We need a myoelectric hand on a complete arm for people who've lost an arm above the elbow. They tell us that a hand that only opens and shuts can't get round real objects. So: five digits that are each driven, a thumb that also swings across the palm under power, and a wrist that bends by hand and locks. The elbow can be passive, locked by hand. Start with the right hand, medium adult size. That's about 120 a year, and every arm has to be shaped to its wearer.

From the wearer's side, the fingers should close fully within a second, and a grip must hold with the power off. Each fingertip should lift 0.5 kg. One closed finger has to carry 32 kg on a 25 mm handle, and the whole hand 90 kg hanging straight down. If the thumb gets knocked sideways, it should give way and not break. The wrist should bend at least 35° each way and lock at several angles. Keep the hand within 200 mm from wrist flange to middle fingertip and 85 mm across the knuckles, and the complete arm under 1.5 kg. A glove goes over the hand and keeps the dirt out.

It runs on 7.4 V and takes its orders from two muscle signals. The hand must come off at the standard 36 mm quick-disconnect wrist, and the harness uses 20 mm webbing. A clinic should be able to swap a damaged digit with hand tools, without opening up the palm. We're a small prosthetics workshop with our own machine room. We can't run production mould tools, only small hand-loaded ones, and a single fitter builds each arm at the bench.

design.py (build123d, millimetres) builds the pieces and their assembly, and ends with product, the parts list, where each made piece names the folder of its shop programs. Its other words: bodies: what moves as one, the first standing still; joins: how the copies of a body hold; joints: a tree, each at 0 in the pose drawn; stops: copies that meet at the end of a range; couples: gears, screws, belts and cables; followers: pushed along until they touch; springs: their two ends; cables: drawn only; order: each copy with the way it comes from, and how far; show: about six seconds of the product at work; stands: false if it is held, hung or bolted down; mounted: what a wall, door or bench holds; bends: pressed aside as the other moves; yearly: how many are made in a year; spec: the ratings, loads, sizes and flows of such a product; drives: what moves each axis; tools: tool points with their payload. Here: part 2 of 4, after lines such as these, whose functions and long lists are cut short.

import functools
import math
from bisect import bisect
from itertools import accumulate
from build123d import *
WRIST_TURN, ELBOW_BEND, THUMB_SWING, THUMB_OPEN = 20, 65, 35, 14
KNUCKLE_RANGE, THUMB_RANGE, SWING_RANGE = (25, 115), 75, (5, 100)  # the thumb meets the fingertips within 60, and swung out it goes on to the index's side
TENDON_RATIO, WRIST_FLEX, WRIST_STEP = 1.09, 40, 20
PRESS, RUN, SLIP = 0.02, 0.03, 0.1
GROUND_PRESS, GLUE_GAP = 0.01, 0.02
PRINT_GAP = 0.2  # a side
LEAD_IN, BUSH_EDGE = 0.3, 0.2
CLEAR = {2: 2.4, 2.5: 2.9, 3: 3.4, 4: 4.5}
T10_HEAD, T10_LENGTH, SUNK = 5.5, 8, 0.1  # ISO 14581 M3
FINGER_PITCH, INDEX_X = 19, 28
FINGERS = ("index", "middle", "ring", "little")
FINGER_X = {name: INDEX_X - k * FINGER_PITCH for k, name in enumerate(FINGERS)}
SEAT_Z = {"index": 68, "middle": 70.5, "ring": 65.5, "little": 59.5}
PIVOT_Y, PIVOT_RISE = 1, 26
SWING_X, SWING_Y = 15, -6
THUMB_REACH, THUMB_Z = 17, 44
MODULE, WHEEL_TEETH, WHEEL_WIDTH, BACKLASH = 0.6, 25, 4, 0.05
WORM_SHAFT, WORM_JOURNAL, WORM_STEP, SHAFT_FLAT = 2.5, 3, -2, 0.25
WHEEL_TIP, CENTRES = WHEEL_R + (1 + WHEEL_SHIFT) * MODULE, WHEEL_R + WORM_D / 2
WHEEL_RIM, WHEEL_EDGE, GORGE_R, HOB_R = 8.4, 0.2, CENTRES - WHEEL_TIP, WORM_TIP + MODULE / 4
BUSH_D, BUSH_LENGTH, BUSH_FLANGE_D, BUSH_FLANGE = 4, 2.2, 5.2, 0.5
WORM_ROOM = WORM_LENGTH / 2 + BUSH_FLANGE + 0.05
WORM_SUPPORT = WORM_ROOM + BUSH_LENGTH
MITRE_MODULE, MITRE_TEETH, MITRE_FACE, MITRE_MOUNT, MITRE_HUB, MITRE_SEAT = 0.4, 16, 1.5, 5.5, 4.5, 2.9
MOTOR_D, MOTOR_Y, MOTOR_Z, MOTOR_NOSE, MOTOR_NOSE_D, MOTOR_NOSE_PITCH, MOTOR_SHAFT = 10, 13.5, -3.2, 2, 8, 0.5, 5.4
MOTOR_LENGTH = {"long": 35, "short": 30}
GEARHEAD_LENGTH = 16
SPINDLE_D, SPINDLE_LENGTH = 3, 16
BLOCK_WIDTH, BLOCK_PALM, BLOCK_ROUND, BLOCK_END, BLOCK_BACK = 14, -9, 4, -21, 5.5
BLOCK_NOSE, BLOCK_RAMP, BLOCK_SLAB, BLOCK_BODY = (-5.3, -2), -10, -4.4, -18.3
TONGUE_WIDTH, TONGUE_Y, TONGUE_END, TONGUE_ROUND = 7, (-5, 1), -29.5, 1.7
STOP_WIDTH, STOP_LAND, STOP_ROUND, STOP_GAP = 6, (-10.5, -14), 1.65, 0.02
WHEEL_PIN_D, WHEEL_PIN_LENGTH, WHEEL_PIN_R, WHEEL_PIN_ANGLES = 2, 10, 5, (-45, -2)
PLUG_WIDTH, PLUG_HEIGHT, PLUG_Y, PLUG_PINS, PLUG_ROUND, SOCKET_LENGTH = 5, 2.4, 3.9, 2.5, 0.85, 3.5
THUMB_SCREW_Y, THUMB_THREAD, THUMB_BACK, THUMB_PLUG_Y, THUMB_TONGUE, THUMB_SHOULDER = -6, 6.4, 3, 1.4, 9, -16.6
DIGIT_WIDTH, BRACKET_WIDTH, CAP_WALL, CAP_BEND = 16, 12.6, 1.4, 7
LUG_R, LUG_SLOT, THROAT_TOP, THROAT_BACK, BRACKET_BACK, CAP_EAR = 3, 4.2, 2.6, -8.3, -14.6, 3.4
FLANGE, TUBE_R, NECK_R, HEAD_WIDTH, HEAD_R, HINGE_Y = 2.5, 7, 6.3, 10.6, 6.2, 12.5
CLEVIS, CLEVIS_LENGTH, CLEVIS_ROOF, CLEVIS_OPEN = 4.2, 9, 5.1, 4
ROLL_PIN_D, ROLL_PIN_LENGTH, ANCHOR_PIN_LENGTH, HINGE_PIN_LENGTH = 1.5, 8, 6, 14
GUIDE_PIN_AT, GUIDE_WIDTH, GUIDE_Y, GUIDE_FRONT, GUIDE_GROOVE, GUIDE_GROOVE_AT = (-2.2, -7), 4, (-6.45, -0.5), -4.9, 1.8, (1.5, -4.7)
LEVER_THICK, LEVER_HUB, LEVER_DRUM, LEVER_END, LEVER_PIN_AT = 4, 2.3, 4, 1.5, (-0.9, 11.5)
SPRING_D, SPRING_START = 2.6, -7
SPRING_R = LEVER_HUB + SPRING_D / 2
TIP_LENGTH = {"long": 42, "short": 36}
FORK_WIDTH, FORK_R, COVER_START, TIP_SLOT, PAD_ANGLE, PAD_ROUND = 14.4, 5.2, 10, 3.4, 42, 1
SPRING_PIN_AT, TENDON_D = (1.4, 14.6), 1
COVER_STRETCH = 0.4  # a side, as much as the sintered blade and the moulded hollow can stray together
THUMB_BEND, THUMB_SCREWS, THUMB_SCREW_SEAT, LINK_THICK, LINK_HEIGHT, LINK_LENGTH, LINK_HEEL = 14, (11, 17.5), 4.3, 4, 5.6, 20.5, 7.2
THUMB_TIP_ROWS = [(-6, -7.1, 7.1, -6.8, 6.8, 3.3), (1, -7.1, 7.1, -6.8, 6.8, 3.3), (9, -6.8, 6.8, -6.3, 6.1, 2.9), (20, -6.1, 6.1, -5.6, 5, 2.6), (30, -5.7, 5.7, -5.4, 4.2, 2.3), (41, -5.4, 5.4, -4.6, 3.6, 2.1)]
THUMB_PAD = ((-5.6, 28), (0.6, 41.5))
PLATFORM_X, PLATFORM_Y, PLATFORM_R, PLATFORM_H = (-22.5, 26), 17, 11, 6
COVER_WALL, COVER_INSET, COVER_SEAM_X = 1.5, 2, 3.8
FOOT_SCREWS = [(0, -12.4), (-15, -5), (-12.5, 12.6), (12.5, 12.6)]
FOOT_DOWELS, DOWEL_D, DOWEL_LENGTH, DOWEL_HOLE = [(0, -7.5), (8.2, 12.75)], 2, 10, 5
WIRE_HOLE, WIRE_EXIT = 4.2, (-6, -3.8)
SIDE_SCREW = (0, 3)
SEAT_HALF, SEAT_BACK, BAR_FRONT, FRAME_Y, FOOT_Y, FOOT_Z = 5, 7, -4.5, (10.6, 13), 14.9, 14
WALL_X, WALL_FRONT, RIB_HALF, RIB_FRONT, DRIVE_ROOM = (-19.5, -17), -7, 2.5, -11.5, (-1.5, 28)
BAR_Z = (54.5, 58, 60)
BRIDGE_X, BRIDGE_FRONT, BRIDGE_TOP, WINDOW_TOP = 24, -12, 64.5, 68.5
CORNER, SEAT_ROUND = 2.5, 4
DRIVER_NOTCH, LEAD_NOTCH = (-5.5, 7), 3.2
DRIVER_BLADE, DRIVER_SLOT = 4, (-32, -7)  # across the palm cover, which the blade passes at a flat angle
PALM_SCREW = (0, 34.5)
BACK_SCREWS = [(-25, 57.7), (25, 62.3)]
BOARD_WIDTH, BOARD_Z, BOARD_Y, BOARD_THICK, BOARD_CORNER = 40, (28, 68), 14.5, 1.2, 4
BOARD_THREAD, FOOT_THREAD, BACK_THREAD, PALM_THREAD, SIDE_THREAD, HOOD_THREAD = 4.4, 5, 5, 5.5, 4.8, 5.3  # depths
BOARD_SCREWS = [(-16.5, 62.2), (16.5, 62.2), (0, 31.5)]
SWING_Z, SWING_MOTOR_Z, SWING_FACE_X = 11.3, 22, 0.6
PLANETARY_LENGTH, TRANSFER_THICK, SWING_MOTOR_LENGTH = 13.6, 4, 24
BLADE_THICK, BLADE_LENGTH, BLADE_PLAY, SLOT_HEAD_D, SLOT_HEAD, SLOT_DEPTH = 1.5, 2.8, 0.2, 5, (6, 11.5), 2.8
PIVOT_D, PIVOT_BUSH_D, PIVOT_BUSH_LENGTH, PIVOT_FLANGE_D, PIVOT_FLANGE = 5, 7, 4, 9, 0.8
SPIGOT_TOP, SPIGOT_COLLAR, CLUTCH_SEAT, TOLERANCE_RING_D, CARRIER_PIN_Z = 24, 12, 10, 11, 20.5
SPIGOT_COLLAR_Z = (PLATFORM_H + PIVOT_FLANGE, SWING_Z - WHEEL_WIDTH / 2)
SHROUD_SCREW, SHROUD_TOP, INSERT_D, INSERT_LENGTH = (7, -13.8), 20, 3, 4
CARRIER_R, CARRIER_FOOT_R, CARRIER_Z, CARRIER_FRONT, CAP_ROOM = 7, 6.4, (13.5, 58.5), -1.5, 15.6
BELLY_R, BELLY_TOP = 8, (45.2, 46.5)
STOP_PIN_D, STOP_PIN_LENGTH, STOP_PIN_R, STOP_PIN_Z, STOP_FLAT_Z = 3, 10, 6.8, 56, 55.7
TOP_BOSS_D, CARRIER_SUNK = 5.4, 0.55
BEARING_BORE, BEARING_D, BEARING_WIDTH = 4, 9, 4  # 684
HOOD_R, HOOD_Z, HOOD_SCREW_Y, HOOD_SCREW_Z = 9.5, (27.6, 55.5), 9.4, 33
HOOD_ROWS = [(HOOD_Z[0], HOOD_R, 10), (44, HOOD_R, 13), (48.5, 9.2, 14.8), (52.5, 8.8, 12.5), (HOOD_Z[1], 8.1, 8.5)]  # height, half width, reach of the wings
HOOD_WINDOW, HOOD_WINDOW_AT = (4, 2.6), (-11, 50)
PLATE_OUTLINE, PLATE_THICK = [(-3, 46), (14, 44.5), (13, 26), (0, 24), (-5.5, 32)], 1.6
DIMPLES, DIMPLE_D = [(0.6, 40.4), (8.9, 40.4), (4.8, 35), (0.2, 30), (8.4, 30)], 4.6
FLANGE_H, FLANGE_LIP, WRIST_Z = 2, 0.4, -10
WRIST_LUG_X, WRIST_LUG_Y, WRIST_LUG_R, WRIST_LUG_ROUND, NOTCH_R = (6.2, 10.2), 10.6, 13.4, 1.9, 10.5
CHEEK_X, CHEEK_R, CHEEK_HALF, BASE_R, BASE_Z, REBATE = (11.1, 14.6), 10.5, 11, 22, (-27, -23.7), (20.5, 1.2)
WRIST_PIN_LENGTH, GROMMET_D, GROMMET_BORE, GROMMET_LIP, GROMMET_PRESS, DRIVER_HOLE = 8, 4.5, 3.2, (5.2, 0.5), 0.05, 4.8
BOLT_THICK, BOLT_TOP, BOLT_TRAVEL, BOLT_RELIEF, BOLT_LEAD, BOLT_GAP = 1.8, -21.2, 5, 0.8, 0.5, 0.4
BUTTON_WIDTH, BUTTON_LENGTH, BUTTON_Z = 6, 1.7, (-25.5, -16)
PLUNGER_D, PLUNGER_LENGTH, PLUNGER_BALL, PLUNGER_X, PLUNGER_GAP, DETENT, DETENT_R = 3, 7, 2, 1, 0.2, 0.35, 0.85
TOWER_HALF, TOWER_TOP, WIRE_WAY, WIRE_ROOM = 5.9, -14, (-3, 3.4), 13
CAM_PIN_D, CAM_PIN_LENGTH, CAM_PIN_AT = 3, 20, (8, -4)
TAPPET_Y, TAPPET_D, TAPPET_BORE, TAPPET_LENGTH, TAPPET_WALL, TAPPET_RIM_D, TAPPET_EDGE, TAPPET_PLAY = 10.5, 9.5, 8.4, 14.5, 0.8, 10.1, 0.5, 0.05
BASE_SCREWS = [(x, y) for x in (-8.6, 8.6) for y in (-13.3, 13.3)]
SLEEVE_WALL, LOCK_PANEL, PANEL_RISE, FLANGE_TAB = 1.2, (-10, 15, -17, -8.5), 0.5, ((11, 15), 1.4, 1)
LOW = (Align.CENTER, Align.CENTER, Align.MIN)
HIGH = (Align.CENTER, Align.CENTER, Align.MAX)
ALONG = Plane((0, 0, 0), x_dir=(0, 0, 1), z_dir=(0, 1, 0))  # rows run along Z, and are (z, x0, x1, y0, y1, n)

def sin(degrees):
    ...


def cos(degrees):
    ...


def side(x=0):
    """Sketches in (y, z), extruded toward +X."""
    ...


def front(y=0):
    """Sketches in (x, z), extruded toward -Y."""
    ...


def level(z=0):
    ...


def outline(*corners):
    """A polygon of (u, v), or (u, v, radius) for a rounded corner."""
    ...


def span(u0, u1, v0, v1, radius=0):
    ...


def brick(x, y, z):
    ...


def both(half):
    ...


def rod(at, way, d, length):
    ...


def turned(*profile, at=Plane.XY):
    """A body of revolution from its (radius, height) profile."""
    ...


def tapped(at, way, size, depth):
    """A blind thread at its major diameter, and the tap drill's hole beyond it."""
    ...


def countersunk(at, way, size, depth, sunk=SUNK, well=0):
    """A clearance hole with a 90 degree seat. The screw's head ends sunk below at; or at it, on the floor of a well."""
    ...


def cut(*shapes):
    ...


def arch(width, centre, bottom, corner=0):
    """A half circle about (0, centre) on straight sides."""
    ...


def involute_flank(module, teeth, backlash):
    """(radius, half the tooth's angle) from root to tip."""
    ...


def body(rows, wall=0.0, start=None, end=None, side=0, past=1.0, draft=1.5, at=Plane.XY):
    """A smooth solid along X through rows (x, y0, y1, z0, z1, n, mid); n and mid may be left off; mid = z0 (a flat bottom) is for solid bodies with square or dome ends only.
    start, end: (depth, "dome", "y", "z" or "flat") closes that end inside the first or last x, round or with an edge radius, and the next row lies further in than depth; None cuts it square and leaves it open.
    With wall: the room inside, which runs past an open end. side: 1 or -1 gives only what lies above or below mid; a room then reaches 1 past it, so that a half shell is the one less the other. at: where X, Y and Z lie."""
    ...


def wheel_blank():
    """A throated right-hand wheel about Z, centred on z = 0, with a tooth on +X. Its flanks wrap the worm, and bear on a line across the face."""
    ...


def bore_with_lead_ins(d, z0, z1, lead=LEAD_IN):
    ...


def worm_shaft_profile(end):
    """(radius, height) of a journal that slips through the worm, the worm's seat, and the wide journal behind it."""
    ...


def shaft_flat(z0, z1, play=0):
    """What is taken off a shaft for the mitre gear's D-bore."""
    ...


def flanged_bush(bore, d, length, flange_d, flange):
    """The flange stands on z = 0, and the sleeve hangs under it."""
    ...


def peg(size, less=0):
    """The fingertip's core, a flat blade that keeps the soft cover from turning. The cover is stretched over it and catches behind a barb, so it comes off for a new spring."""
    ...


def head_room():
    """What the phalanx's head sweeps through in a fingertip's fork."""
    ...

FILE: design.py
def fingertip(size):
    half = FORK_WIDTH / 2
    with BuildPart() as part:
        for z, width, height, corner in ((-FORK_R, half, HEAD_R, 2.6), (3, half, HEAD_R, 2.6), (COVER_START, 6.7, HEAD_R, 5.4)):
            with BuildSketch(level(z)):
                RectangleRounded(2 * width, 2 * height, corner)
        loft(ruled=True)
        with BuildSketch(side()):
            Circle(FORK_R)
            add(outline((-FORK_R, 0), (FORK_R, 0), (HEAD_R + 0.1, COVER_START - 2), (HEAD_R + 0.1, COVER_START), (-HEAD_R - 0.1, COVER_START), (-HEAD_R - 0.1, COVER_START - 2)))
        extrude(amount=half, both=True, mode=Mode.INTERSECT)
        add(peg(size))
        cut(head_room())
        with BuildSketch(side()):  # room for the keel when the finger is closed
            add(outline((0, 0), (-HEAD_R - 1, 0), (-HEAD_R - 1, COVER_START - 0.2), (0, HEAD_R + 0.4)))
            add(span(0, HEAD_R + 1, 0, 4.5))
        extrude(amount=HEAD_WIDTH / 2 + PRINT_GAP, both=True, mode=Mode.SUBTRACT)
        with BuildSketch(side()):  # slot for lever and spring
            floor, end = LEVER_PIN_AT[0] - LEVER_END - 0.3, SPRING_PIN_AT[1] + 1.6
            add(outline((floor, 0), (floor, LEVER_PIN_AT[1] + LEVER_END - 0.2), (0, end), (HEAD_R + 1, end), (HEAD_R + 1, 0)))
        extrude(amount=TIP_SLOT / 2, both=True, mode=Mode.SUBTRACT)
        for (y, z), d in (((0, 0), SPINDLE_D + PRINT_GAP), (LEVER_PIN_AT, ROLL_PIN_D), (SPRING_PIN_AT, ROLL_PIN_D)):
            cut(rod((-half, y, z), (1, 0, 0), d, FORK_WIDTH))
    return part.part


def make_long_fingertip():
    return fingertip("long")


def make_short_fingertip():
    return fingertip("short")


@functools.cache
def tip_skin(size):
    """The soft cover's outside: a step down to its neck at the fixed bend, and a flat round pad with a blended rim."""
    end = TIP_LENGTH[size]
    knee = end - 19
    rows = [(COVER_START, -6.7, 6.7, -6.2, 6.2, 2.3), ((COVER_START + knee) / 2, -6.4, 6.4, -6, 6, 2.2), (knee, -6.2, 6.2, -6, 5.7, 2.1), (knee + 2.5, -5.4, 5.4, -5.8, 4.7, 2),
            (knee + 6, -5.2, 5.2, -6.6, 3.9, 2), (knee + 12, -5, 5, -8.4, 1.9, 2), (end + 2, -4.7, 4.7, -11.6, -1.9, 2)]
    with BuildPart(mode=Mode.PRIVATE) as part:
        add(body(rows, draft=0, at=ALONG))
        split(bisect_by=Plane((0, -1.5, end), z_dir=(0, -sin(PAD_ANGLE), cos(PAD_ANGLE))), keep=Keep.BOTTOM)
        fillet(part.faces().filter_by(GeomType.PLANE).sort_by(Axis.Z)[-1].edges(), PAD_ROUND)
    return part.part


def tip_cover(size):
    """As moulded: its hollow is smaller than the blade that it grips."""
    with BuildPart() as part:
        add(tip_skin(size))
        cut(peg(size, COVER_STRETCH))
    return part.part


def make_long_tip_cover():
    return tip_cover("long")


def make_short_tip_cover():
    return tip_cover("short")


def bent(distance):
    """(y, z) from the hinge of a point along the thumb's tip."""
    return -distance * sin(THUMB_BEND), distance * cos(THUMB_BEND)


def make_thumb_link():
    """Locks the thumb's middle joint, and carries its tip. Its heel closes the clevis on the palm side."""
    rear = SLIP - CLEVIS_LENGTH
    with BuildPart() as part:
        with BuildSketch(side()) as plate:
            with Locations(bent(LINK_LENGTH / 2 - 1.5)):
                SlotOverall(LINK_LENGTH + 3, LINK_HEIGHT, rotation=90 + THUMB_BEND)
            add(outline((0, 0), (LEAD_IN - HEAD_R, 0, 0.8), (-LINK_HEEL, rear, 0.6), (0, rear, 1.6)))
            fillet([plate.vertices().sort_by_distance(at)[0] for at in ((-LINK_HEIGHT / 2, 0, 0), (0, -LINK_HEIGHT / 2, 0))], 1.3)
            Circle(SPINDLE_D / 2, mode=Mode.SUBTRACT)
            with Locations(GUIDE_PIN_AT):
                Circle(ROLL_PIN_D / 2, mode=Mode.SUBTRACT)
            with Locations([bent(s) for s in THUMB_SCREWS]):
                Circle(1, mode=Mode.SUBTRACT)
        extrude(amount=LINK_THICK / 2, both=True)
    return part.part


def make_thumb_tip():
    """Z runs along the tip, THUMB_BEND off the phalanx."""
    with BuildPart() as part:
        add(body(THUMB_TIP_ROWS, end=(6, "dome"), draft=0, at=ALONG))
        with BuildSketch(side()):
            add(outline(*THUMB_PAD, (THUMB_PAD[1][0], 45), (-10, 45), (-10, THUMB_PAD[0][1] - 8)))
            add(span(-10, 10, -8, 0))
            Circle(FORK_R + 0.4, mode=Mode.SUBTRACT)
        extrude(amount=DIGIT_WIDTH, both=True, mode=Mode.SUBTRACT)
        cut(head_room(), brick(both(HEAD_WIDTH / 2 + PRINT_GAP), (-10, 10), (-8, 3)))
        with BuildSketch(side()):
            add(span(*both(LINK_HEIGHT / 2 + PRINT_GAP), 0, LINK_LENGTH + 0.5))
        extrude(amount=LINK_THICK / 2 + SLIP, both=True, mode=Mode.SUBTRACT)
        cut(rod((-DIGIT_WIDTH, 0, 0), (1, 0, 0), SPINDLE_D + PRINT_GAP, 2 * DIGIT_WIDTH))
        for z in THUMB_SCREWS:
            cut(rod((-LINK_THICK / 2 - 1, 0, z), (1, 0, 0), CLEAR[2], DIGIT_WIDTH), rod((THUMB_SCREW_SEAT, 0, z), (1, 0, 0), 4.3, DIGIT_WIDTH))
    return part.part


# Bought parts of the digits


def make_mitre_gear():
    """The back of its hub is on z = 0, the cone's apex at MITRE_MOUNT; a tooth and the flat of its bore point to +X."""
    r = MITRE_MODULE * MITRE_TEETH / 2
    virtual = MITRE_TEETH / cos(45)
    pitch = MITRE_MODULE * virtual / 2
    flank = [(r + (v - pitch) * cos(45), a * v / (r + (v - pitch) * cos(45)), r - (v - pitch) * sin(45)) for v, a in involute_flank(MITRE_MODULE, virtual, BACKLASH)]
    flank = [flank[k] for k in (0, 1, 3, -1)]
    ring = lambda height: Wire.make_polygon([(radius * height / drop * math.cos(2 * math.pi * k / MITRE_TEETH + s * a), radius * height / drop * math.sin(2 * math.pi * k / MITRE_TEETH + s * a), MITRE_MOUNT - height)
                                             for k in range(MITRE_TEETH) for s, points in ((-1, flank), (1, flank[::-1])) for radius, a, drop in points])
    inner = r - MITRE_FACE * cos(45)
    with BuildPart() as part:
        add(Solid.make_loft([ring(r + 0.6), ring(inner - 0.5)], ruled=True))
        add(turned((0, MITRE_MOUNT - r - 0.6), (r - 0.6, MITRE_MOUNT - r - 0.6), (r + 0.6, MITRE_MOUNT - r + 0.6), (inner + 0.45, MITRE_MOUNT - inner + 0.45), (inner - 0.3, MITRE_MOUNT - inner - 0.3), (0, MITRE_MOUNT - inner - 0.3)), mode=Mode.INTERSECT)
        Cylinder(MITRE_HUB / 2, MITRE_MOUNT - r - 0.6, align=LOW)
        cut(rod((0, 0, 0), (0, 0, 1), WORM_SHAFT + GLUE_GAP, MITRE_MOUNT) - shaft_flat(0, MITRE_MOUNT, GLUE_GAP / 2))
    return part.part


def gearmotor(size):
    """The gearhead's face is on z = 0, its threaded nose below."""
    r, length = MOTOR_D / 2, MOTOR_LENGTH[size]
    with BuildPart() as part:
        add(turned((WORM_SHAFT / 2 + 0.02, -MOTOR_NOSE), (MOTOR_NOSE_D / 2, -MOTOR_NOSE), (MOTOR_NOSE_D / 2, 0), (r, 0), (r, GEARHEAD_LENGTH - 0.2), (r - 0.2, GEARHEAD_LENGTH), (r, GEARHEAD_LENGTH + 0.2),
                   (r, length - 0.4), (r - 0.4, length), (0, length), (0, 4.1), (WORM_SHAFT / 2 + 0.02, 4.1)))
    return part.part


def make_gearmotor():
    return gearmotor("long")


def make_short_gearmotor():
    return gearmotor("short")


def output_shaft():
    return turned((0, -MOTOR_SHAFT), (WORM_SHAFT / 2 - BUSH_EDGE, -MOTOR_SHAFT), (WORM_SHAFT / 2, BUSH_EDGE - MOTOR_SHAFT), (WORM_SHAFT / 2, 4), (0, 4))


def make_output_shaft():
    """The mitre gear stops at the end of the flat."""
    with BuildPart() as part:
        add(output_shaft())
        cut(shaft_flat(-MOTOR_SHAFT, MITRE_MOUNT - CENTRES - MOTOR_Z))
    return part.part


def make_swing_output_shaft():
    """Two flats make a blade that drives the worm's shaft."""
    with BuildPart() as part:
        add(output_shaft())
        cut(*[brick(sorted((way * BLADE_THICK / 2, way * WORM_SHAFT)), both(WORM_SHAFT), (-MOTOR_SHAFT, BLADE_LENGTH - MOTOR_SHAFT)) for way in (-1, 1)])
    return part.part


def make_dowel(d, length):
    with BuildPart() as part:
        Cylinder(d / 2, length, align=LOW)
        chamfer(part.edges().filter_by(GeomType.CIRCLE), d / 10)
    return part.part


def make_roll_pin(length, d=ROLL_PIN_D):
    with BuildPart() as part:
        Cylinder(d / 2, length)
        Cylinder(0.3 * d, length, mode=Mode.SUBTRACT)
    return part.part


def shank(d, length, top=0):
    return (0, -length), (0.38 * d, -length), (d / 2, 0.12 * d - length), (d / 2, top)


def make_cap_screw(d, length):
    with BuildPart() as part:
        add(turned(*shank(d, length), (0.95 * d, 0), (0.95 * d, 0.9 * d), (0.87 * d, d), (0, d)))
        with BuildSketch(level(d)):
            RegularPolygon(0.375 * d, 6, major_radius=False)
        extrude(amount=-0.55 * d, mode=Mode.SUBTRACT)
    return part.part


def make_countersunk_screw(d, length):
    with BuildPart() as part:
        add(turned(*shank(d, length, -0.62 * d), (1.12 * d, 0), (0, 0)))
        with BuildSketch():
            RegularPolygon(0.32 * d, 6, major_radius=False)
        extrude(amount=-0.44 * d, mode=Mode.SUBTRACT)
    return part.part


def make_t10_screw():
    with BuildPart() as part:
        add(turned(*shank(3, T10_LENGTH, 1.5 - T10_HEAD / 2), (T10_HEAD / 2, 0), (0, 0)))
        with BuildSketch():
            Circle(1.4)
            with PolarLocations(1.5, 6):
                Circle(0.5, mode=Mode.SUBTRACT)
        extrude(amount=-0.85, mode=Mode.SUBTRACT)
    return part.part


def make_digit_plug():
    """Two pins at 2 mm pitch; the mating face is on z = 0."""
    with BuildPart() as part:
        Box(PLUG_WIDTH, PLUG_HEIGHT, BLOCK_BODY - BLOCK_END, align=LOW)
        fillet(part.edges().filter_by(Axis.Z), PLUG_ROUND)
        with Locations((-1, 0), (1, 0)):
            Cylinder(0.3, PLUG_PINS, align=HIGH)
    return part.part


def make_digit_socket():
    """A funnel leads each pin in."""
    with BuildPart() as part:
        Box(PLUG_WIDTH, PLUG_HEIGHT, SOCKET_LENGTH, align=HIGH)
        fillet(part.edges().filter_by(Axis.Z), PLUG_ROUND)
        cut(*[turned((0, 0), (0.3 + LEAD_IN, 0), (0.3, LEAD_IN), (0.3, PLUG_PINS + 0.2), (0, PLUG_PINS + 0.2), at=Plane((x, 0, 0), z_dir=(0, 0, -1))) for x in both(1)])
    return part.part


def swung(point, angle):
    y, z = point
    return y * cos(angle) - z * sin(angle), y * sin(angle) + z * cos(angle)


def make_return_spring(angle):
    """An extension spring from pin to pin, as it lies over the lever's hub in a middle joint that is bent by angle."""
    start, end = Vector(0, SPRING_R, SPRING_START), Vector(0, *swung(SPRING_PIN_AT, angle))
    leave = math.degrees(math.atan2(end.Z, end.Y) % (2 * math.pi) - math.acos(SPRING_R / end.length))
    on = lambda a: Vector(0, SPRING_R * cos(a), SPRING_R * sin(a))
    way, eye, wire = (end - on(leave)).normalized(), ROLL_PIN_D / 2 + 0.2, 0.2
    with BuildPart() as part:
        path = Wire([Edge.make_line(start + (0, 0, eye), on(0)), Edge.make_three_point_arc(on(0), on(leave / 2), on(leave)), Edge.make_line(on(leave), end - way * eye)])
        coils = Plane(start + (0, 0, eye))
        sweep(Face(Wire.make_circle(SPRING_D / 2, coils), [Wire.make_circle(SPRING_D / 2 - 2 * wire, coils)]), path)
        for at, heading in ((start, Vector(0, 0, 1)), (end, -way)):
            over = heading.cross(Vector(1, 0, 0))
            add(rod(at + heading * (eye + 0.25) - over * (SPRING_D / 2 - wire), over, 1.6 * wire, SPRING_D - 2 * wire))
            add(Solid.make_torus(eye, wire, Plane(at, z_dir=(1, 0, 0))))
    return part.part


# The palm

SWING_WORM_Y = SWING_Y + CENTRES
TRANSFER_X = SWING_FACE_X - PLANETARY_LENGTH - TRANSFER_THICK / 2
PLATFORM_SCREWS = [(TRANSFER_X, SWING_WORM_Y), SHROUD_SCREW]
SEAT_FACE = PIVOT_Y + BLOCK_PALM
SWING_MIDDLE = sum(SWING_RANGE) / 2
STOP_PIN_AT = (SWING_X - STOP_PIN_R * sin(SWING_MIDDLE), SWING_Y + STOP_PIN_R * cos(SWING_MIDDLE))
STOP_FLAT_Y = round(STOP_PIN_R * cos(SWING_MIDDLE - SWING_RANGE[0]) - STOP_PIN_D / 2 - STOP_GAP, 2)  # a flat on the carrier meets the pin at each end of the swing


def platform_outline(grow=0):
    return span(PLATFORM_X[0] - grow, PLATFORM_X[1] + grow, *both(PLATFORM_Y + grow), PLATFORM_R + grow)


def make_platform():
    """Shows its edge under the thumb, and is set in behind the covers elsewhere. It carries the swing drive's worm."""
    x0, x1 = PLATFORM_X
    inset, r = PLATFORM_Y - COVER_INSET, PLATFORM_R - 0.8
    with BuildPart() as part:
        with BuildSketch():
            add(outline((x0 + COVER_INSET, -inset, r), (COVER_SEAM_X + PRINT_GAP, -inset), (COVER_SEAM_X + PRINT_GAP, -PLATFORM_Y), (x1, -PLATFORM_Y, PLATFORM_R), (x1, BACK_RIM - PRINT_GAP),
                        (x1 - COVER_INSET, BACK_RIM - PRINT_GAP), (x1 - COVER_INSET, inset, r), (x0 + COVER_INSET, inset, r)))
        extrude(amount=PLATFORM_H)
        for start, thick, width in ((SWING_FACE_X, MOTOR_NOSE, MOTOR_D + 0.4), (SWING_X - WORM_SUPPORT, BUSH_LENGTH, 6.4), (SWING_X + WORM_ROOM, BUSH_LENGTH, 6.4)):
            with BuildSketch(side(start)):
                with Locations((SWING_WORM_Y, 0)):
                    add(arch(width, SWING_Z, PLATFORM_H))
                with Locations((SWING_WORM_Y, SWING_Z)):
                    Circle((MOTOR_NOSE_D if width > MOTOR_D else BUSH_D) / 2, mode=Mode.SUBTRACT)
            extrude(amount=thick)
        with BuildSketch():
            SlotCenterPoint((WIRE_EXIT[0] / 2, WIRE_EXIT[1] / 2), WIRE_EXIT, WIRE_HOLE)
            with Locations(FOOT_SCREWS):
                Circle(CLEAR[2.5] / 2)
            with Locations(FOOT_DOWELS):
                Circle(DOWEL_D / 2)
            with Locations((SWING_X, SWING_Y)):
                Circle(PIVOT_BUSH_D / 2)
        extrude(amount=PLATFORM_H, mode=Mode.SUBTRACT)
        cut(*[countersunk((*at, 0), (0, 0, 1), 2, PLATFORM_H) for at in PLATFORM_SCREWS])
        cut(tapped((x0 + COVER_INSET, *SIDE_SCREW), (1, 0, 0), 2, SIDE_THREAD))
    return part.part


def make_chassis():
    """Four digit seats on a cross bar, a bridge for the thumb's top bearing, a side wall, a middle rib and a back frame."""
    (wall0, wall1), (frame0, frame1), (low, middle, high) = WALL_X, FRAME_Y, BAR_Z
    leg = FOOT_DOWELS[1][0] - DOWEL_D - 0.2
    with BuildPart() as part:
        with BuildSketch(front(frame1)):  # back frame
            add(outline((-15, PLATFORM_H), (-9, PLATFORM_H), (-9, 24, CORNER), (leg, 24, CORNER), (leg, PLATFORM_H), (15, PLATFORM_H), (15, 22, 10), (20.5, 46, 10), (29, high), (29, BRIDGE_TOP), (-20, BRIDGE_TOP),
                        (-20, high + 1), (-29, high + 1), (-29, low), (wall0, low, CORNER), (wall0, DRIVE_ROOM[1], 2), (-15, DRIVE_ROOM[1] - 4, CORNER)))
            add(outline((wall1, 31, CORNER), (-RIB_HALF, 31, CORNER), (-RIB_HALF, middle, CORNER), (wall1, middle, CORNER)), mode=Mode.SUBTRACT)
            add(outline((RIB_HALF, 31, CORNER), (12, 31, CORNER), (16, 47, 10), (23.5, high, CORNER), (RIB_HALF, high, CORNER)), mode=Mode.SUBTRACT)
        extrude(amount=frame1 - frame0)
        with BuildSketch(front(frame0)):  # cross bar, side wall and rib
            add(outline((-29, low), (wall0, low, CORNER), (wall0, DRIVE_ROOM[1]), (wall1, DRIVE_ROOM[1]), (wall1, middle, CORNER), (-RIB_HALF, middle, CORNER), (-RIB_HALF, DRIVE_ROOM[1]), (RIB_HALF, DRIVE_ROOM[1]),
                        (RIB_HALF, high, CORNER), (29, high), (29, BRIDGE_TOP), (-20, BRIDGE_TOP), (-20, high + 1), (-29, high + 1)))
        extrude(amount=frame0 - BAR_FRONT)
        with BuildSketch(front(SEAT_BACK)):  # webs between the seats
            for a, b in zip(FINGERS, FINGERS[1:]):
                add(span(FINGER_X[b], FINGER_X[a], high, min(SEAT_Z[a], SEAT_Z[b]) + SEAT_HALF))
        extrude(amount=SEAT_BACK - BAR_FRONT)
        for name in FINGERS:
            x, z = FINGER_X[name], SEAT_Z[name]
            with BuildSketch(level(z + SEAT_HALF)):
                with Locations((x, 0)):
                    add(outline((-BLOCK_WIDTH / 2, SEAT_FACE, BLOCK_ROUND), (BLOCK_WIDTH / 2, SEAT_FACE, BLOCK_ROUND), (BLOCK_WIDTH / 2, SEAT_BACK), (-BLOCK_WIDTH / 2, SEAT_BACK)))
            extrude(amount=min(z - SEAT_HALF, BRIDGE_TOP) - z - SEAT_HALF)
        with BuildSketch(side(wall0)):
            add(outline((WALL_FRONT, PLATFORM_H), (DRIVE_ROOM[0], PLATFORM_H), (DRIVE_ROOM[0], DRIVE_ROOM[1]), (BAR_FRONT, DRIVE_ROOM[1]), (BAR_FRONT, low - 6), (WALL_FRONT, low - 6)))
        extrude(amount=wall1 - wall0)
        with BuildSketch(side(-RIB_HALF)):
            add(outline((-FOOT_Y, PLATFORM_H), (DRIVE_ROOM[0], PLATFORM_H), (DRIVE_ROOM[0], DRIVE_ROOM[1]), (BAR_FRONT, DRIVE_ROOM[1]), (BAR_FRONT, high), (RIB_FRONT, high), (RIB_FRONT, FOOT_Z), (-FOOT_Y, FOOT_Z)))
        extrude(amount=2 * RIB_HALF)
        with BuildSketch(level(PLATFORM_H)):  # feet
            add(outline((wall0, WALL_FRONT), (-15.5, -9), (-9.5, -9, 2), (-9.5, DRIVE_ROOM[0], 2), (wall0, DRIVE_ROOM[0])))
            for x0, x1 in ((FOOT_SCREWS[2][0] - 2.6, FOOT_SCREWS[2][0] + 2.6), (leg, FOOT_SCREWS[3][0] + 2.6)):
                add(outline((x0, frame0), (x1, frame0), (x1, FOOT_Y, 2.2), (x0, FOOT_Y, 2.2)))
        extrude(amount=FOOT_Z - PLATFORM_H)
        with BuildSketch(level(high)):  # bridge
            add(outline((-RIB_HALF, BAR_FRONT), (-RIB_HALF, RIB_FRONT), (RIB_HALF, RIB_FRONT), (RIB_HALF + 3, BRIDGE_FRONT), (BRIDGE_X, BRIDGE_FRONT, 4), (BRIDGE_X, BAR_FRONT)))
        extrude(amount=BRIDGE_TOP - high)
        add(brick((FINGER_X["ring"], 0), (SEAT_FACE, 0), (SEAT_Z["ring"] - SEAT_HALF, BRIDGE_TOP)))
        with BuildSketch(front(SWING_Y + BEARING_D / 2)):  # window over the bearing
            add(span(FINGER_X["middle"] + TONGUE_WIDTH / 2 + 0.9, FINGER_X["index"] - BLOCK_WIDTH / 2, BRIDGE_TOP, WINDOW_TOP, 1.6))
        extrude(amount=BEARING_D, mode=Mode.SUBTRACT)
        with BuildSketch(front(SEAT_BACK)):  # the index seat's round corner
            x, z = INDEX_X + BLOCK_WIDTH / 2, SEAT_Z["index"] - SEAT_HALF
            add(span(x - SEAT_ROUND, x + 1, z - 1, z + SEAT_ROUND))
            with Locations((x - SEAT_ROUND, z + SEAT_ROUND)):
                Circle(SEAT_ROUND + SLIP, mode=Mode.SUBTRACT)
        extrude(amount=SEAT_BACK - BRIDGE_FRONT, mode=Mode.SUBTRACT)
        with BuildSketch(front(DRIVER_NOTCH[0])):  # the driver's way to the thumb's screw, with the thumb swung out
            with Locations((0, THUMB_Z - THUMB_SCREW_Y)):
                Rectangle(2 * RIB_HALF, DRIVER_NOTCH[1])
        extrude(amount=DRIVER_NOTCH[0] - RIB_FRONT, mode=Mode.SUBTRACT)
        cut(rod((SWING_X, SWING_Y, high), (0, 0, 1), BEARING_D - PRESS / 2, BEARING_WIDTH), rod((SWING_X, SWING_Y, high), (0, 0, 1), BEARING_D - 1, BRIDGE_TOP - high + 0.5))
        cut(rod((*STOP_PIN_AT, high), (0, 0, 1), STOP_PIN_D + GLUE_GAP, STOP_PIN_LENGTH))
        for name in FINGERS:
            x, top = FINGER_X[name], SEAT_Z[name] + SEAT_HALF
            with BuildSketch(level(top)):
                add(span(x - (TONGUE_WIDTH + SLIP) / 2, x + (TONGUE_WIDTH + SLIP) / 2, PIVOT_Y + TONGUE_Y[0], PIVOT_Y + TONGUE_Y[1] + SLIP, TONGUE_ROUND - 0.1))
            extrude(amount=TONGUE_END - BLOCK_END - 0.2, mode=Mode.SUBTRACT)
            with BuildSketch(level(top)):  # locates the digit socket, whose leads leave by a notch
                with Locations((x, PIVOT_Y + PLUG_Y)):
                    RectangleRounded(PLUG_WIDTH + SLIP, PLUG_HEIGHT + SLIP, PLUG_ROUND)
                    Rectangle(LEAD_NOTCH, SEAT_BACK - PIVOT_Y - PLUG_Y, align=(Align.CENTER, Align.MIN))
            extrude(amount=-SOCKET_LENGTH, mode=Mode.SUBTRACT)
            cut(countersunk((x, SEAT_FACE, SEAT_Z[name]), (0, 1, 0), 3, TONGUE_Y[0] - BLOCK_PALM + 1))
        for x, z in BOARD_SCREWS:
            add(rod((x, frame1, z), (0, 1, 0), 4.2, BOARD_Y - frame1))
            cut(tapped((x, BOARD_Y, z), (0, -1, 0), 2, BOARD_THREAD))
        cut(*[tapped((x, frame1, z), (0, -1, 0), 2.5, BACK_THREAD) for x, z in BACK_SCREWS])
        cut(*[tapped((x, y, PLATFORM_H), (0, 0, 1), 2.5, FOOT_THREAD) for x, y in FOOT_SCREWS])
        cut(*[rod((x, y, PLATFORM_H), (0, 0, 1), DOWEL_D + RUN, DOWEL_HOLE) for x, y in FOOT_DOWELS])
        cut(tapped((PALM_SCREW[0], RIB_FRONT, PALM_SCREW[1]), (0, 1, 0), 3, PALM_THREAD))
    return part.part


# Rows of the hand's skin: z, x from and to, y from and to, fullness (back, palm), height of the widest line
HAND_ROWS = [(0.1, -22.5, 26, -17, 17, (3.9, 3.9), 0), (12, -24.5, 25.8, -17.4, 17.6, (3.9, 3.8), 0), (33, -31, 25.8, -17.4, 21, (3.8, 3.3), 0), (47, -35.5, 29, -14, 23, (4, 3.4), 0),
             (60, -38.4, 36.2, -10, 24.4, (4.2, 4), 0), (68, -38.4, 37.3, -9, 24.6, (4.4, 4), 0), (77, -38.3, 37.3, -8.6, 21, (4.6, 4), 0), (85, -38, 37, -8.6, 15.6, (4.6, 4), 0)]
BACK_RIM, PALM_RIM = 4, -8
HOOD_IN, HOOD_END, HOOD_BARREL, HOOD_LENGTH = 22.2, 16, 18, 42
SWITCH_AT, SWITCH_TURN, SWITCH_WINDOW, SWITCH_SUNK, SWITCH_TRAVEL = (-17.1, -16.1, 14.3), -18, (8.6, 5.6), 1.4, 2
SWITCH_BODY, SWITCH_WALL, KNOB, KNOB_PROUD, BEZEL, BEZEL_SUNK = (8, 4.4, 3.4), 1.2, (5.4, 4.8), 0.5, (13, 9), 0.3

SWITCH = Plane(SWITCH_AT, x_dir=(cos(SWITCH_TURN), sin(SWITCH_TURN), 0), z_dir=(sin(SWITCH_TURN), -cos(SWITCH_TURN), 0))
PALM_SCREW_Y, BACK_SCREW_Y = -16, 17


@functools.cache
def hand_skin(wall=0):
    return body(HAND_ROWS, wall, draft=0, at=ALONG)


def cover_seam(gap):
    """The side view of all that lies behind the seam between palm cover and back cover."""
    return outline((PALM_RIM + gap, -5), (PALM_RIM + gap, 12, 20), (-2 + gap, 40, 20), (-2 + gap, 130), (40, 130), (40, -5))


def make_palm_cover():
    with BuildPart() as part:
        add(hand_skin())
        cut(hand_skin(COVER_WALL))
        add(rod((PALM_SCREW[0], RIB_FRONT, PALM_SCREW[1]), (0, -1, 0), 2 * COVER_SEAM_X - 0.4, RIB_FRONT - PALM_SCREW_Y + 0.4))
        with BuildPart(mode=Mode.PRIVATE) as boss:  # a box round the switch
            with BuildSketch(SWITCH):
                Rectangle(*[size + 2 * SWITCH_WALL for size in SWITCH_WINDOW])
            extrude(amount=-SWITCH_SUNK - SWITCH_BODY[2] - SWITCH_WALL)
            add(hand_skin(COVER_WALL / 2), mode=Mode.INTERSECT)
        add(boss.part)
        with BuildPart(mode=Mode.PRIVATE) as bezel:  # a shallow field round the knob
            with BuildSketch(SWITCH):
                RectangleRounded(*BEZEL, 0.8)
            extrude(amount=SWITCH_BODY[2], both=True)
            cut(hand_skin(BEZEL_SUNK))
        cut(bezel.part)
        with BuildSketch(front()):
            edge, step = -RIB_HALF - PRINT_GAP, FINGER_X["little"] + BLOCK_WIDTH / 2 + 1
            add(outline((-45, 0), (COVER_SEAM_X, 0), (COVER_SEAM_X, 39, 2), (edge, 43, 3), (edge, SEAT_Z["ring"] - SEAT_HALF - 0.5, 2), (step, SEAT_Z["ring"] - SEAT_HALF - 0.5, 2),
                        (step, SEAT_Z["little"] - SEAT_HALF - 0.5, 1), (-45, SEAT_Z["little"] - SEAT_HALF - 0.5)))
        extrude(amount=30, mode=Mode.INTERSECT)
        with BuildSketch(side()):
            add(cover_seam(-PRINT_GAP / 2))
        extrude(amount=50, both=True, mode=Mode.SUBTRACT)
        with BuildSketch(front()):  # lets the driver through to the thumb's screw, with the thumb swung out
            add(span(*DRIVER_SLOT, *[THUMB_Z - THUMB_SCREW_Y + z for z in both(DRIVER_BLADE / 2 + PRINT_GAP)], DRIVER_BLADE / 2))
        extrude(amount=30, mode=Mode.SUBTRACT)
        cut(countersunk((PALM_SCREW[0], PALM_SCREW_Y, PALM_SCREW[1]), (0, 1, 0), 3, RIB_FRONT - PALM_SCREW_Y, well=4))
        with BuildSketch(SWITCH):  # the knob's recess, the switch's pocket, and the way for its leads
            Rectangle(*SWITCH_WINDOW)
        extrude(amount=SWITCH_SUNK, both=True, mode=Mode.SUBTRACT)
        with BuildSketch(SWITCH):
            Rectangle(*[size + PRINT_GAP for size in SWITCH_BODY[:2]])
        extrude(amount=-SWITCH_SUNK - SWITCH_BODY[2], mode=Mode.SUBTRACT)
        cut(rod(SWITCH.origin, -SWITCH.z_dir, 3, 8))
    return part.part


def knuckle_hood(name, wall):
    """The barrel over one knuckle, which grows out of the back of the hand; with wall 0 its room."""
    x, pivot, half, top = FINGER_X[name], SEAT_Z[name] + PIVOT_RISE, DIGIT_WIDTH / 2 + 0.4 + wall, HOOD_IN + wall
    shape = arch(2 * half, top - half, -4 if wall else -5)
    with BuildPart(mode=Mode.PRIVATE) as part:
        for at in ((0.65 * x, PIVOT_Y - 3.5, pivot - HOOD_LENGTH), (x, PIVOT_Y, pivot - HOOD_BARREL), (x, PIVOT_Y, pivot)):
            with BuildSketch(Plane(at)):
                add(shape)
        loft(ruled=True)
        with BuildSketch(Plane((x, PIVOT_Y, pivot))):
            add(arch(2 * half, top - half, 0))
        revolve(axis=Axis((0, PIVOT_Y, pivot), (1, 0, 0)), revolution_arc=HOOD_END if wall else HOOD_END + 10)
    return part.part


def make_back_cover():
    with BuildPart() as part:
        add(hand_skin())
        for name in FINGERS:
            add(knuckle_hood(name, COVER_WALL - 0.3))
        for room in (hand_skin(COVER_WALL), *[knuckle_hood(name, 0) for name in FINGERS]):
            cut(room)
        cut(brick((FINGER_X["little"], FINGER_X["index"]), (-20, HOOD_IN - DIGIT_WIDTH / 2 + PIVOT_Y), (50, 130)))
        with BuildSketch(side()):
            add(cover_seam(PRINT_GAP / 2))
        extrude(amount=50, both=True, mode=Mode.INTERSECT)
        with BuildSketch(side()):  # room for the thumb
            add(outline((-20, -5), (BACK_RIM, -5), (BACK_RIM, 18, 10), (BACK_RIM + 2.5, 26, 10), (BACK_RIM + 2.5, 46, 10), (0.5, 62, 10), (0.5, 130), (-20, 130)))
        extrude(amount=50, mode=Mode.SUBTRACT)
        for x, z in BACK_SCREWS:
            add(rod((x, FRAME_Y[1], z), (0, 1, 0), 7.6, 8.3))
            cut(countersunk((x, BACK_SCREW_Y, z), (0, -1, 0), 2.5, BACK_SCREW_Y - FRAME_Y[1], well=10))
        add(rod((PLATFORM_X[0] + COVER_INSET, *SIDE_SCREW), (-1, 0, 0), 5, COVER_INSET - 0.4))
        cut(countersunk((PLATFORM_X[0], *SIDE_SCREW), (1, 0, 0), 2, COVER_INSET, well=2))
    return part.part


def make_board():
    """The bare board; its Y is the hand's Z."""
    half, length = BOARD_WIDTH / 2, BOARD_Z[1] - BOARD_Z[0]
    with BuildPart() as part:
        with BuildSketch():
            add(outline((BOARD_CORNER - half, 0), (half - BOARD_CORNER, 0), (half, BOARD_CORNER), (half, length), (-half, length), (-half, BOARD_CORNER)))
            with Locations([(-x, z - BOARD_Z[0]) for x, z in BOARD_SCREWS]):
                Circle(1.1, mode=Mode.SUBTRACT)
        extrude(amount=BOARD_THICK)
    return part.part


def make_switch_body():
    with BuildPart() as part:
        Box(*SWITCH_BODY, align=HIGH)
        Box(2.1 + SWITCH_TRAVEL, 2.1, 1.5, align=HIGH, mode=Mode.SUBTRACT)
    return part.part


def make_switch_knob():
    """A wide cap whose three ribs stand proud of the cover, so that it is worked through the glove."""
    rib, top = 0.4, SWITCH_SUNK + KNOB_PROUD
    with BuildPart() as part:
        with Locations((0, 0, SLIP)):
            Box(2.1, 2, 1.55, align=HIGH)
            Box(*KNOB, top - rib - SLIP, align=LOW)
        with Locations((0, 0, top)), GridLocations(2, 0, 3, 1):
            Box(2 * rib, KNOB[1], rib, align=HIGH)
    return part.part


# The thumb's swing. Carrier, shroud and plate have their zero on the swing axis, and the thumb stands toward -Y.


def make_pivot_bush():
    """Its bore closes as it is pressed in, so it is sized last: reamed again in place, the wrist's two in one pass."""
    return flanged_bush(PIVOT_D + RUN, PIVOT_BUSH_D, PIVOT_BUSH_LENGTH, PIVOT_FLANGE_D, PIVOT_FLANGE)


def make_swing_wheel():
    with BuildPart() as part:
        add(wheel_blank())
        cut(bore_with_lead_ins(TOLERANCE_RING_D, *both(WHEEL_WIDTH / 2)))
    return part.part


def make_tolerance_ring():
    with BuildPart() as part:
        Cylinder((TOLERANCE_RING_D + PRESS) / 2, WHEEL_WIDTH)
        Cylinder((CLUTCH_SEAT - PRESS) / 2, WHEEL_WIDTH, mode=Mode.SUBTRACT)
    return part.part


def spigot_profile():
    """(radius, height) of the journal, the collar, the clutch's seat and the stem in the carrier."""
    r, collar, seat, foot, (low, high), step = PIVOT_D / 2, SPIGOT_COLLAR / 2, CLUTCH_SEAT / 2, PLATFORM_H - PIVOT_BUSH_LENGTH, SPIGOT_COLLAR_Z, CARRIER_Z[0]
    return [(r - LEAD_IN, foot), (r, foot + LEAD_IN), (r, low), (collar, low), (collar, high), (seat, high), (seat, step - LEAD_IN), (seat - LEAD_IN, step), (r, step), (r, SPIGOT_TOP - LEAD_IN), (r - LEAD_IN, SPIGOT_TOP)]


def make_spigot():
    profile = spigot_profile()
    with BuildPart() as part:
        add(turned((0, profile[0][1]), *profile, (0, SPIGOT_TOP)))
        cut(rod((-PIVOT_D, 0, CARRIER_PIN_Z), (1, 0, 0), WHEEL_PIN_D, 2 * PIVOT_D))
    return part.part


def make_swing_worm_shaft():
    """The worm's middle is on z = 0. The gearhead's blade floats in the slot of its head, so the two shafts needn't be in line."""
    r, (neck, end) = SLOT_HEAD_D / 2, SLOT_HEAD
    profile = worm_shaft_profile(neck)
    with BuildPart() as part:
        add(turned((0, profile[0][1]), *profile, (r, neck), (r, end - LEAD_IN), (r - LEAD_IN, end), (0, end)))
        cut(brick(both((BLADE_THICK + BLADE_PLAY) / 2), both(SLOT_HEAD_D), (end - SLOT_DEPTH, end)))
    return part.part


def make_swing_gearmotor():
    """Motor above, transfer gearbox and planetary gearhead below; the gearhead's face is on x = 0, its axis on z = 0."""
    rise, back = SWING_MOTOR_Z - SWING_Z, -PLANETARY_LENGTH
    with BuildPart() as part:
        add(brick((back - TRANSFER_THICK, back), both(MOTOR_D / 2 + 0.2), (PLATFORM_H - SWING_Z, rise + MOTOR_D / 2 + 0.2)))
        fillet(part.edges().filter_by(Axis.X).group_by(Axis.Z)[-1], 3)
        add([rod((back, 0, 0), (1, 0, 0), MOTOR_D, PLANETARY_LENGTH), rod((0, 0, 0), (1, 0, 0), MOTOR_NOSE_D - PRESS, MOTOR_NOSE)])
        add([rod((back, 0, rise), (1, 0, 0), MOTOR_D, SWING_MOTOR_LENGTH - 2), rod((back, 0, rise), (1, 0, 0), MOTOR_D - 2.5, SWING_MOTOR_LENGTH)])
        cut(rod((-4.1, 0, 0), (1, 0, 0), WORM_SHAFT + 0.04, 4.1 + MOTOR_NOSE), rod((back - TRANSFER_THICK / 2, 0, PLATFORM_H - SWING_Z), (0, 0, 1), 2, 5))
    return part.part


CARRIER_TOP = BAR_Z[2]
CAP_CENTRE = swung((MOTOR_Y - CAP_BEND, BRACKET_BACK + BRACKET_WIDTH / 2 - 0.6 + CAP_BEND), THUMB_OPEN)
THUMB_END, THUMB_TOP, THUMB_LOW = -THUMB_REACH - BLOCK_END, THUMB_Z - BLOCK_PALM, THUMB_Z - THUMB_BACK


def carrier_post():
    """Its top stub slips into the bearing."""
    (low, top), step, stub, end = CARRIER_Z, HOOD_Z[0], (BEARING_BORE - GROUND_PRESS) / 2, CARRIER_TOP + BEARING_WIDTH
    return turned((0, low), (CARRIER_FOOT_R - LEAD_IN, low), (CARRIER_FOOT_R, low + LEAD_IN), (CARRIER_FOOT_R, step), (BELLY_R - LEAD_IN, step), (BELLY_R, step + LEAD_IN), (BELLY_R, BELLY_TOP[0]), (CARRIER_R, BELLY_TOP[1]),
                  (CARRIER_R, top - 0.5), (CARRIER_R - 0.5, top), (TOP_BOSS_D / 2, top), (TOP_BOSS_D / 2, CARRIER_TOP - SLIP), (stub, CARRIER_TOP - SLIP), (stub, end - LEAD_IN), (stub - LEAD_IN, end), (0, end))


def make_thumb_carrier():
    """A round post, hollowed for the thumb's knuckle, with a pocket between two cheeks for its block's tongue."""
    low, y, z = CARRIER_Z[0], -THUMB_REACH - CAP_CENTRE[1], THUMB_Z - CAP_CENTRE[0]
    seat, plug = (THUMB_LOW - SLIP / 2, THUMB_TOP + SLIP / 2), THUMB_Z - THUMB_PLUG_Y
    with BuildPart() as part:
        add(carrier_post())
        with BuildSketch(side()):
            with Locations((y, z)):
                Circle(CAP_ROOM)
            add(outline((y + CAP_ROOM - 0.4, z - 3.8), (-CARRIER_FRONT, seat[0]), (-CARRIER_FRONT, seat[1]), (y, seat[1]), (y, z)))
        extrude(amount=BELLY_R, both=True, mode=Mode.SUBTRACT)
        with BuildSketch(front(THUMB_END)):
            add(span(*both((THUMB_TONGUE + SLIP) / 2), *seat, TONGUE_ROUND - 0.1))
        extrude(amount=THUMB_END, mode=Mode.SUBTRACT)
        with BuildSketch(front(BELLY_R)):  # for the digit socket
            add(span(*both((PLUG_WIDTH + SLIP) / 2), plug - (PLUG_HEIGHT + SLIP) / 2, plug + (PLUG_HEIGHT + SLIP) / 2, PLUG_ROUND))
        extrude(amount=BELLY_R, mode=Mode.SUBTRACT)
        cut(brick(both(CARRIER_R), (STOP_FLAT_Y, CARRIER_R), (STOP_FLAT_Z, CARRIER_TOP)))
        cut(rod((0, 0, low), (0, 0, 1), PIVOT_D + PRESS, SPIGOT_TOP + 1.5 - low))
        cut(rod((-CARRIER_R, 0, CARRIER_PIN_Z), (1, 0, 0), WHEEL_PIN_D, 2 * CARRIER_R))
        cut(countersunk((0, CARRIER_R, THUMB_Z - THUMB_SCREW_Y), (0, -1, 0), 3, CARRIER_R - THUMB_END, sunk=CARRIER_SUNK))
        cut(tapped((0, BELLY_R, HOOD_SCREW_Z), (0, -1, 0), 2, HOOD_THREAD))
    return part.part


def make_carrier_shroud():
    low, top = HOOD_Z
    plug = THUMB_Z - THUMB_PLUG_Y
    with BuildPart() as part:
        for rows in (HOOD_ROWS[:2], HOOD_ROWS[1:]):
            for z, half, reach in rows:
                with BuildSketch(level(z)):
                    add(arch(2 * half, 0, -reach, 0.8))
            loft()
        cut(turned((0, low), (BELLY_R + SLIP, low), (BELLY_R + SLIP, BELLY_TOP[0] + 0.3), (CARRIER_R + SLIP, BELLY_TOP[1] + 0.3), (CARRIER_R + SLIP, top), (0, top)))
        cut(brick(both(DIGIT_WIDTH / 2 + 0.3), (-2 * HOOD_R, -CARRIER_FRONT), (low, THUMB_Z + 4.3)), brick(both(BLOCK_WIDTH / 2 + PRINT_GAP), (-2 * HOOD_R, -CARRIER_FRONT), (low, THUMB_TOP + PRINT_GAP)))
        cut(countersunk((0, HOOD_SCREW_Y, HOOD_SCREW_Z), (0, -1, 0), 2, HOOD_R, well=1), rod((0, 0, THUMB_Z - THUMB_SCREW_Y), (0, 1, 0), T10_HEAD + 0.4, 2 * HOOD_R))
        with BuildSketch(side()):  # an oval window in each wing
            with Locations(HOOD_WINDOW_AT):
                SlotOverall(*HOOD_WINDOW)
        extrude(amount=2 * HOOD_R, both=True, mode=Mode.SUBTRACT)
        cut(brick(both(PLUG_WIDTH / 2 + 0.3), (0, 2 * HOOD_R), (plug - PLUG_HEIGHT / 2 - PRINT_GAP, plug + PLUG_HEIGHT / 2 + PRINT_GAP)))
    return part.part


def make_side_plate():
    """A rimmed plate with five dimples; it lies on z = 0, its Y is the hand's Z."""
    with BuildPart() as part:
        with BuildSketch() as face:
            add(outline(*[(r, z, 3) for r, z in PLATE_OUTLINE]))
        extrude(amount=PLATE_THICK)
        with BuildSketch(level(PLATE_THICK)):
            offset(face.sketch, -1.1)
        extrude(amount=-0.3, mode=Mode.SUBTRACT)
        with Locations([(r, z, PLATE_THICK) for r, z in DIMPLES]):
            Cylinder(DIMPLE_D / 2, 0.75, align=HIGH, mode=Mode.SUBTRACT)
    return part.part


def make_swing_cover():
    """Hides the swing wheel, flush with the platform's edge."""
    x0, x1, back = COVER_SEAM_X + PRINT_GAP, PLATFORM_X[1], BACK_RIM - PRINT_GAP
    plan = lambda inset, reach: outline((x0 - reach, inset - PLATFORM_Y), (x1 - inset, inset - PLATFORM_Y, PLATFORM_R - inset), (x1 - inset, back + reach), (x0 - reach, back + reach))
    with BuildPart() as part:
        with BuildSketch(level(PLATFORM_H)):
            add(plan(0, 0))
        extrude(amount=SHROUD_TOP - PLATFORM_H)
        fillet([e for e in part.edges().group_by(Axis.Z)[-1] if e.center().X > x0 + 1 and e.center().Y < back - 1], 2.5)
        with BuildSketch(level(PLATFORM_H)):
            add(plan(COVER_WALL, 1))
        extrude(amount=SHROUD_TOP - COVER_WALL - PLATFORM_H - 0.3, mode=Mode.SUBTRACT)
        add(rod((*SHROUD_SCREW, PLATFORM_H), (0, 0, 1), 5.8, SHROUD_TOP - PLATFORM_H - 1.5))
        with BuildSketch(level(PLATFORM_H)):
            r = CARRIER_FOOT_R + 0.4
            add(outline((SWING_X - r, SWING_Y), (SWING_X + r, SWING_Y), (SWING_X + r, back), (x0, back), (x0, -1), (SWING_X - r, -1)))
            with Locations((SWING_X, SWING_Y)):
                Circle(r)
        extrude(amount=SHROUD_TOP, mode=Mode.SUBTRACT)
        cut(rod((*SHROUD_SCREW, PLATFORM_H), (0, 0, 1), INSERT_D, INSERT_LENGTH + 1.5))
        cut(rod((SWING_X, SWING_Y, PLATFORM_H), (0, 0, 1), 2 * (WHEEL_RIM + 0.3), SWING_Z + WHEEL_WIDTH / 2 + 0.4 - PLATFORM_H))
    return part.part


def make_insert(d):
    with BuildPart() as part:
        Cylinder((d + 1) / 2, INSERT_LENGTH, align=HIGH)
        Cylinder(d / 2, INSERT_LENGTH, align=HIGH, mode=Mode.SUBTRACT)
    return part.part


def make_bearing_ring(bore, d):
    with BuildPart() as part:
        Cylinder(d / 2, BEARING_WIDTH, align=LOW)
        Cylinder(bore / 2, BEARING_WIDTH, align=LOW, mode=Mode.SUBTRACT)
    return part.part


# The wrist


def make_wrist_support():
    """The flange under the platform, with holes under the platform's screws, and two lugs with five lock notches each. Two pins across the lugs press the tappets down."""
    tab_x, tab_thick, tab_drop = FLANGE_TAB
    with BuildPart() as part:
        for x in (-WRIST_LUG_X[1], WRIST_LUG_X[0]):
            with BuildSketch(level(-FLANGE_H)):
                add(span(x, x + WRIST_LUG_X[1] - WRIST_LUG_X[0], *both(WRIST_LUG_Y), WRIST_LUG_ROUND))
            extrude(amount=WRIST_Z - WRIST_LUG_R)
        with BuildSketch(side()):
            add(span(*both(WRIST_LUG_R), WRIST_Z, 0))
            with Locations((0, WRIST_Z)):
                Circle(WRIST_LUG_R)
                Circle(PIVOT_BUSH_D / 2, mode=Mode.SUBTRACT)
                with PolarLocations(NOTCH_R + 3, 2 * WRIST_FLEX // WRIST_STEP + 1, -90 - WRIST_FLEX, 2 * WRIST_FLEX, endpoint=True):
                    RectangleRounded(6, BOLT_THICK + SLIP, 0.8, mode=Mode.SUBTRACT)
            with Locations([(y, CAM_PIN_AT[1]) for y in both(CAM_PIN_AT[0])]):
                Circle((CAM_PIN_D - PRESS) / 2, mode=Mode.SUBTRACT)
        extrude(amount=WRIST_LUG_X[1], both=True, mode=Mode.INTERSECT)
        with BuildSketch():
            add(platform_outline(FLANGE_LIP))
        extrude(amount=-FLANGE_H)
        add(brick(tab_x, (-PLATFORM_Y - FLANGE_LIP, tab_thick - PLATFORM_Y - FLANGE_LIP), (-FLANGE_H - tab_drop, -FLANGE_H)))
        cut(rod((0, 0, 0), (0, 0, -1), GROMMET_D, FLANGE_H), rod((0, 0, 0), (0, 0, -1), GROMMET_LIP[0] + SLIP, GROMMET_LIP[1]))
        cut(*[countersunk((x, y, -FLANGE_H), (0, 0, 1), 2.5, FLANGE_H) for x, y in FOOT_SCREWS], *[rod((x, y, 0), (0, 0, -1), DRIVER_HOLE, FLANGE_H) for x, y in PLATFORM_SCREWS])
    return part.part


def make_cable_grommet():
    """Keeps the wrist's four cores off the metal, on each side of the flexion axis."""
    r, seat, (d, lip), bell = GROMMET_BORE / 2, (GROMMET_D + GROMMET_PRESS) / 2, GROMMET_LIP, LEAD_IN
    with BuildPart() as part:
        add(turned((r + bell, 0), (d / 2, 0), (d / 2, -lip), (seat, -lip), (seat, -FLANGE_H - bell), (r + bell, -FLANGE_H - bell), (r, -FLANGE_H), (r, -bell)))
    return part.part


TAPPET_TOP = CAM_PIN_AT[1] - CAM_PIN_D / 2
TAPPET_STOP = TAPPET_TOP - TAPPET_LENGTH + TAPPET_WALL
TAPPET_STROKE = round(CAM_PIN_AT[1] - WRIST_Z - swung((CAM_PIN_AT[0], CAM_PIN_AT[1] - WRIST_Z), -WRIST_FLEX)[1], 2)


def make_wrist_base():
    """A floor on the coupling, and two cheeks whose flanks stop the flange at each end of its swing. The tower between the lugs guides the tappets and the bolt, and has a bore of its own for the wires."""
    (low, floor), (rebate_r, rebate) = BASE_Z, REBATE
    reach = -FLANGE_H - WRIST_Z
    flank = lambda y: WRIST_Z + (reach - y * sin(WRIST_FLEX)) / cos(WRIST_FLEX)
    wide = CHEEK_HALF
    with BuildPart() as part:
        add(turned((0, low), (rebate_r, low), (rebate_r, low + rebate), (BASE_R, low + rebate), (BASE_R, floor), (0, floor)))
        for x in (-CHEEK_X[1], CHEEK_X[0]):
            with BuildSketch(side(x)):
                add(outline((-wide, floor), (wide, floor), (wide, flank(wide), 2), (0, flank(0), CHEEK_R), (-wide, flank(wide), 2)))
                with Locations((0, WRIST_Z)):
                    Circle((PIVOT_D - PRESS) / 2, mode=Mode.SUBTRACT)
            extrude(amount=CHEEK_X[1] - CHEEK_X[0])
        with BuildSketch(level(floor)):
            SlotCenterToCenter(2 * TAPPET_Y, 2 * TOWER_HALF, rotation=90)
        extrude(amount=TOWER_TOP - floor)
        cut(brick(both(BASE_R), both((BOLT_THICK + SLIP) / 2), (low, BOLT_TOP + SLIP / 2)))
        with BuildSketch(level(low)):
            for way in (-1, 1):
                add(span(way * CHEEK_X[1], way * (BASE_R + 3), *both(BUTTON_WIDTH / 2 + 1), 1.2))
        extrude(amount=floor - low, mode=Mode.SUBTRACT)
        for y in both(TAPPET_Y):
            cut(rod((0, y, low), (0, 0, 1), TAPPET_D, TOWER_TOP - low), rod((0, y, low), (0, 0, 1), TAPPET_RIM_D + SLIP, TAPPET_STOP - low))
        cut(rod((*WIRE_WAY, low), (0, 0, 1), GROMMET_BORE, TOWER_TOP - low), rod((*WIRE_WAY, TOWER_TOP), (0, 0, -1), GROMMET_D, FLANGE_H + 1))
        cut(turned((0, 0), (GROMMET_BORE / 2 + LEAD_IN, 0), (0, GROMMET_BORE / 2 + LEAD_IN), at=Plane((*WIRE_WAY, low))))
        cut(*[rod((x, y, low), (0, 0, 1), CLEAR[2.5], floor - low) for x, y in BASE_SCREWS])
        cut(rod((PLUNGER_X, 0, TOWER_TOP), (0, 0, -1), PLUNGER_D, TOWER_TOP - BOLT_TOP))
    return part.part


def make_tappet():
    """A bucket over a centring spring. Its rim rests on a shoulder of the base when the wrist is straight; its top is on z = 0."""
    r, rim, bore, low = (TAPPET_D - TAPPET_PLAY) / 2, TAPPET_RIM_D / 2, TAPPET_BORE / 2, -TAPPET_LENGTH
    with BuildPart() as part:
        add(turned((0, 0), (r - TAPPET_EDGE, 0), (r, -TAPPET_EDGE), (r, low + TAPPET_WALL), (rim, low + TAPPET_WALL), (rim, low), (bore + LEAD_IN, low), (bore, low + LEAD_IN), (bore, -TAPPET_WALL), (0, -TAPPET_WALL)))
    return part.part


BOLT_GAPS = [(x + BOLT_TRAVEL - BOLT_GAP, x + BOLT_TRAVEL + WRIST_LUG_X[1] - WRIST_LUG_X[0] + BOLT_GAP) for x in (-WRIST_LUG_X[1], WRIST_LUG_X[0])]
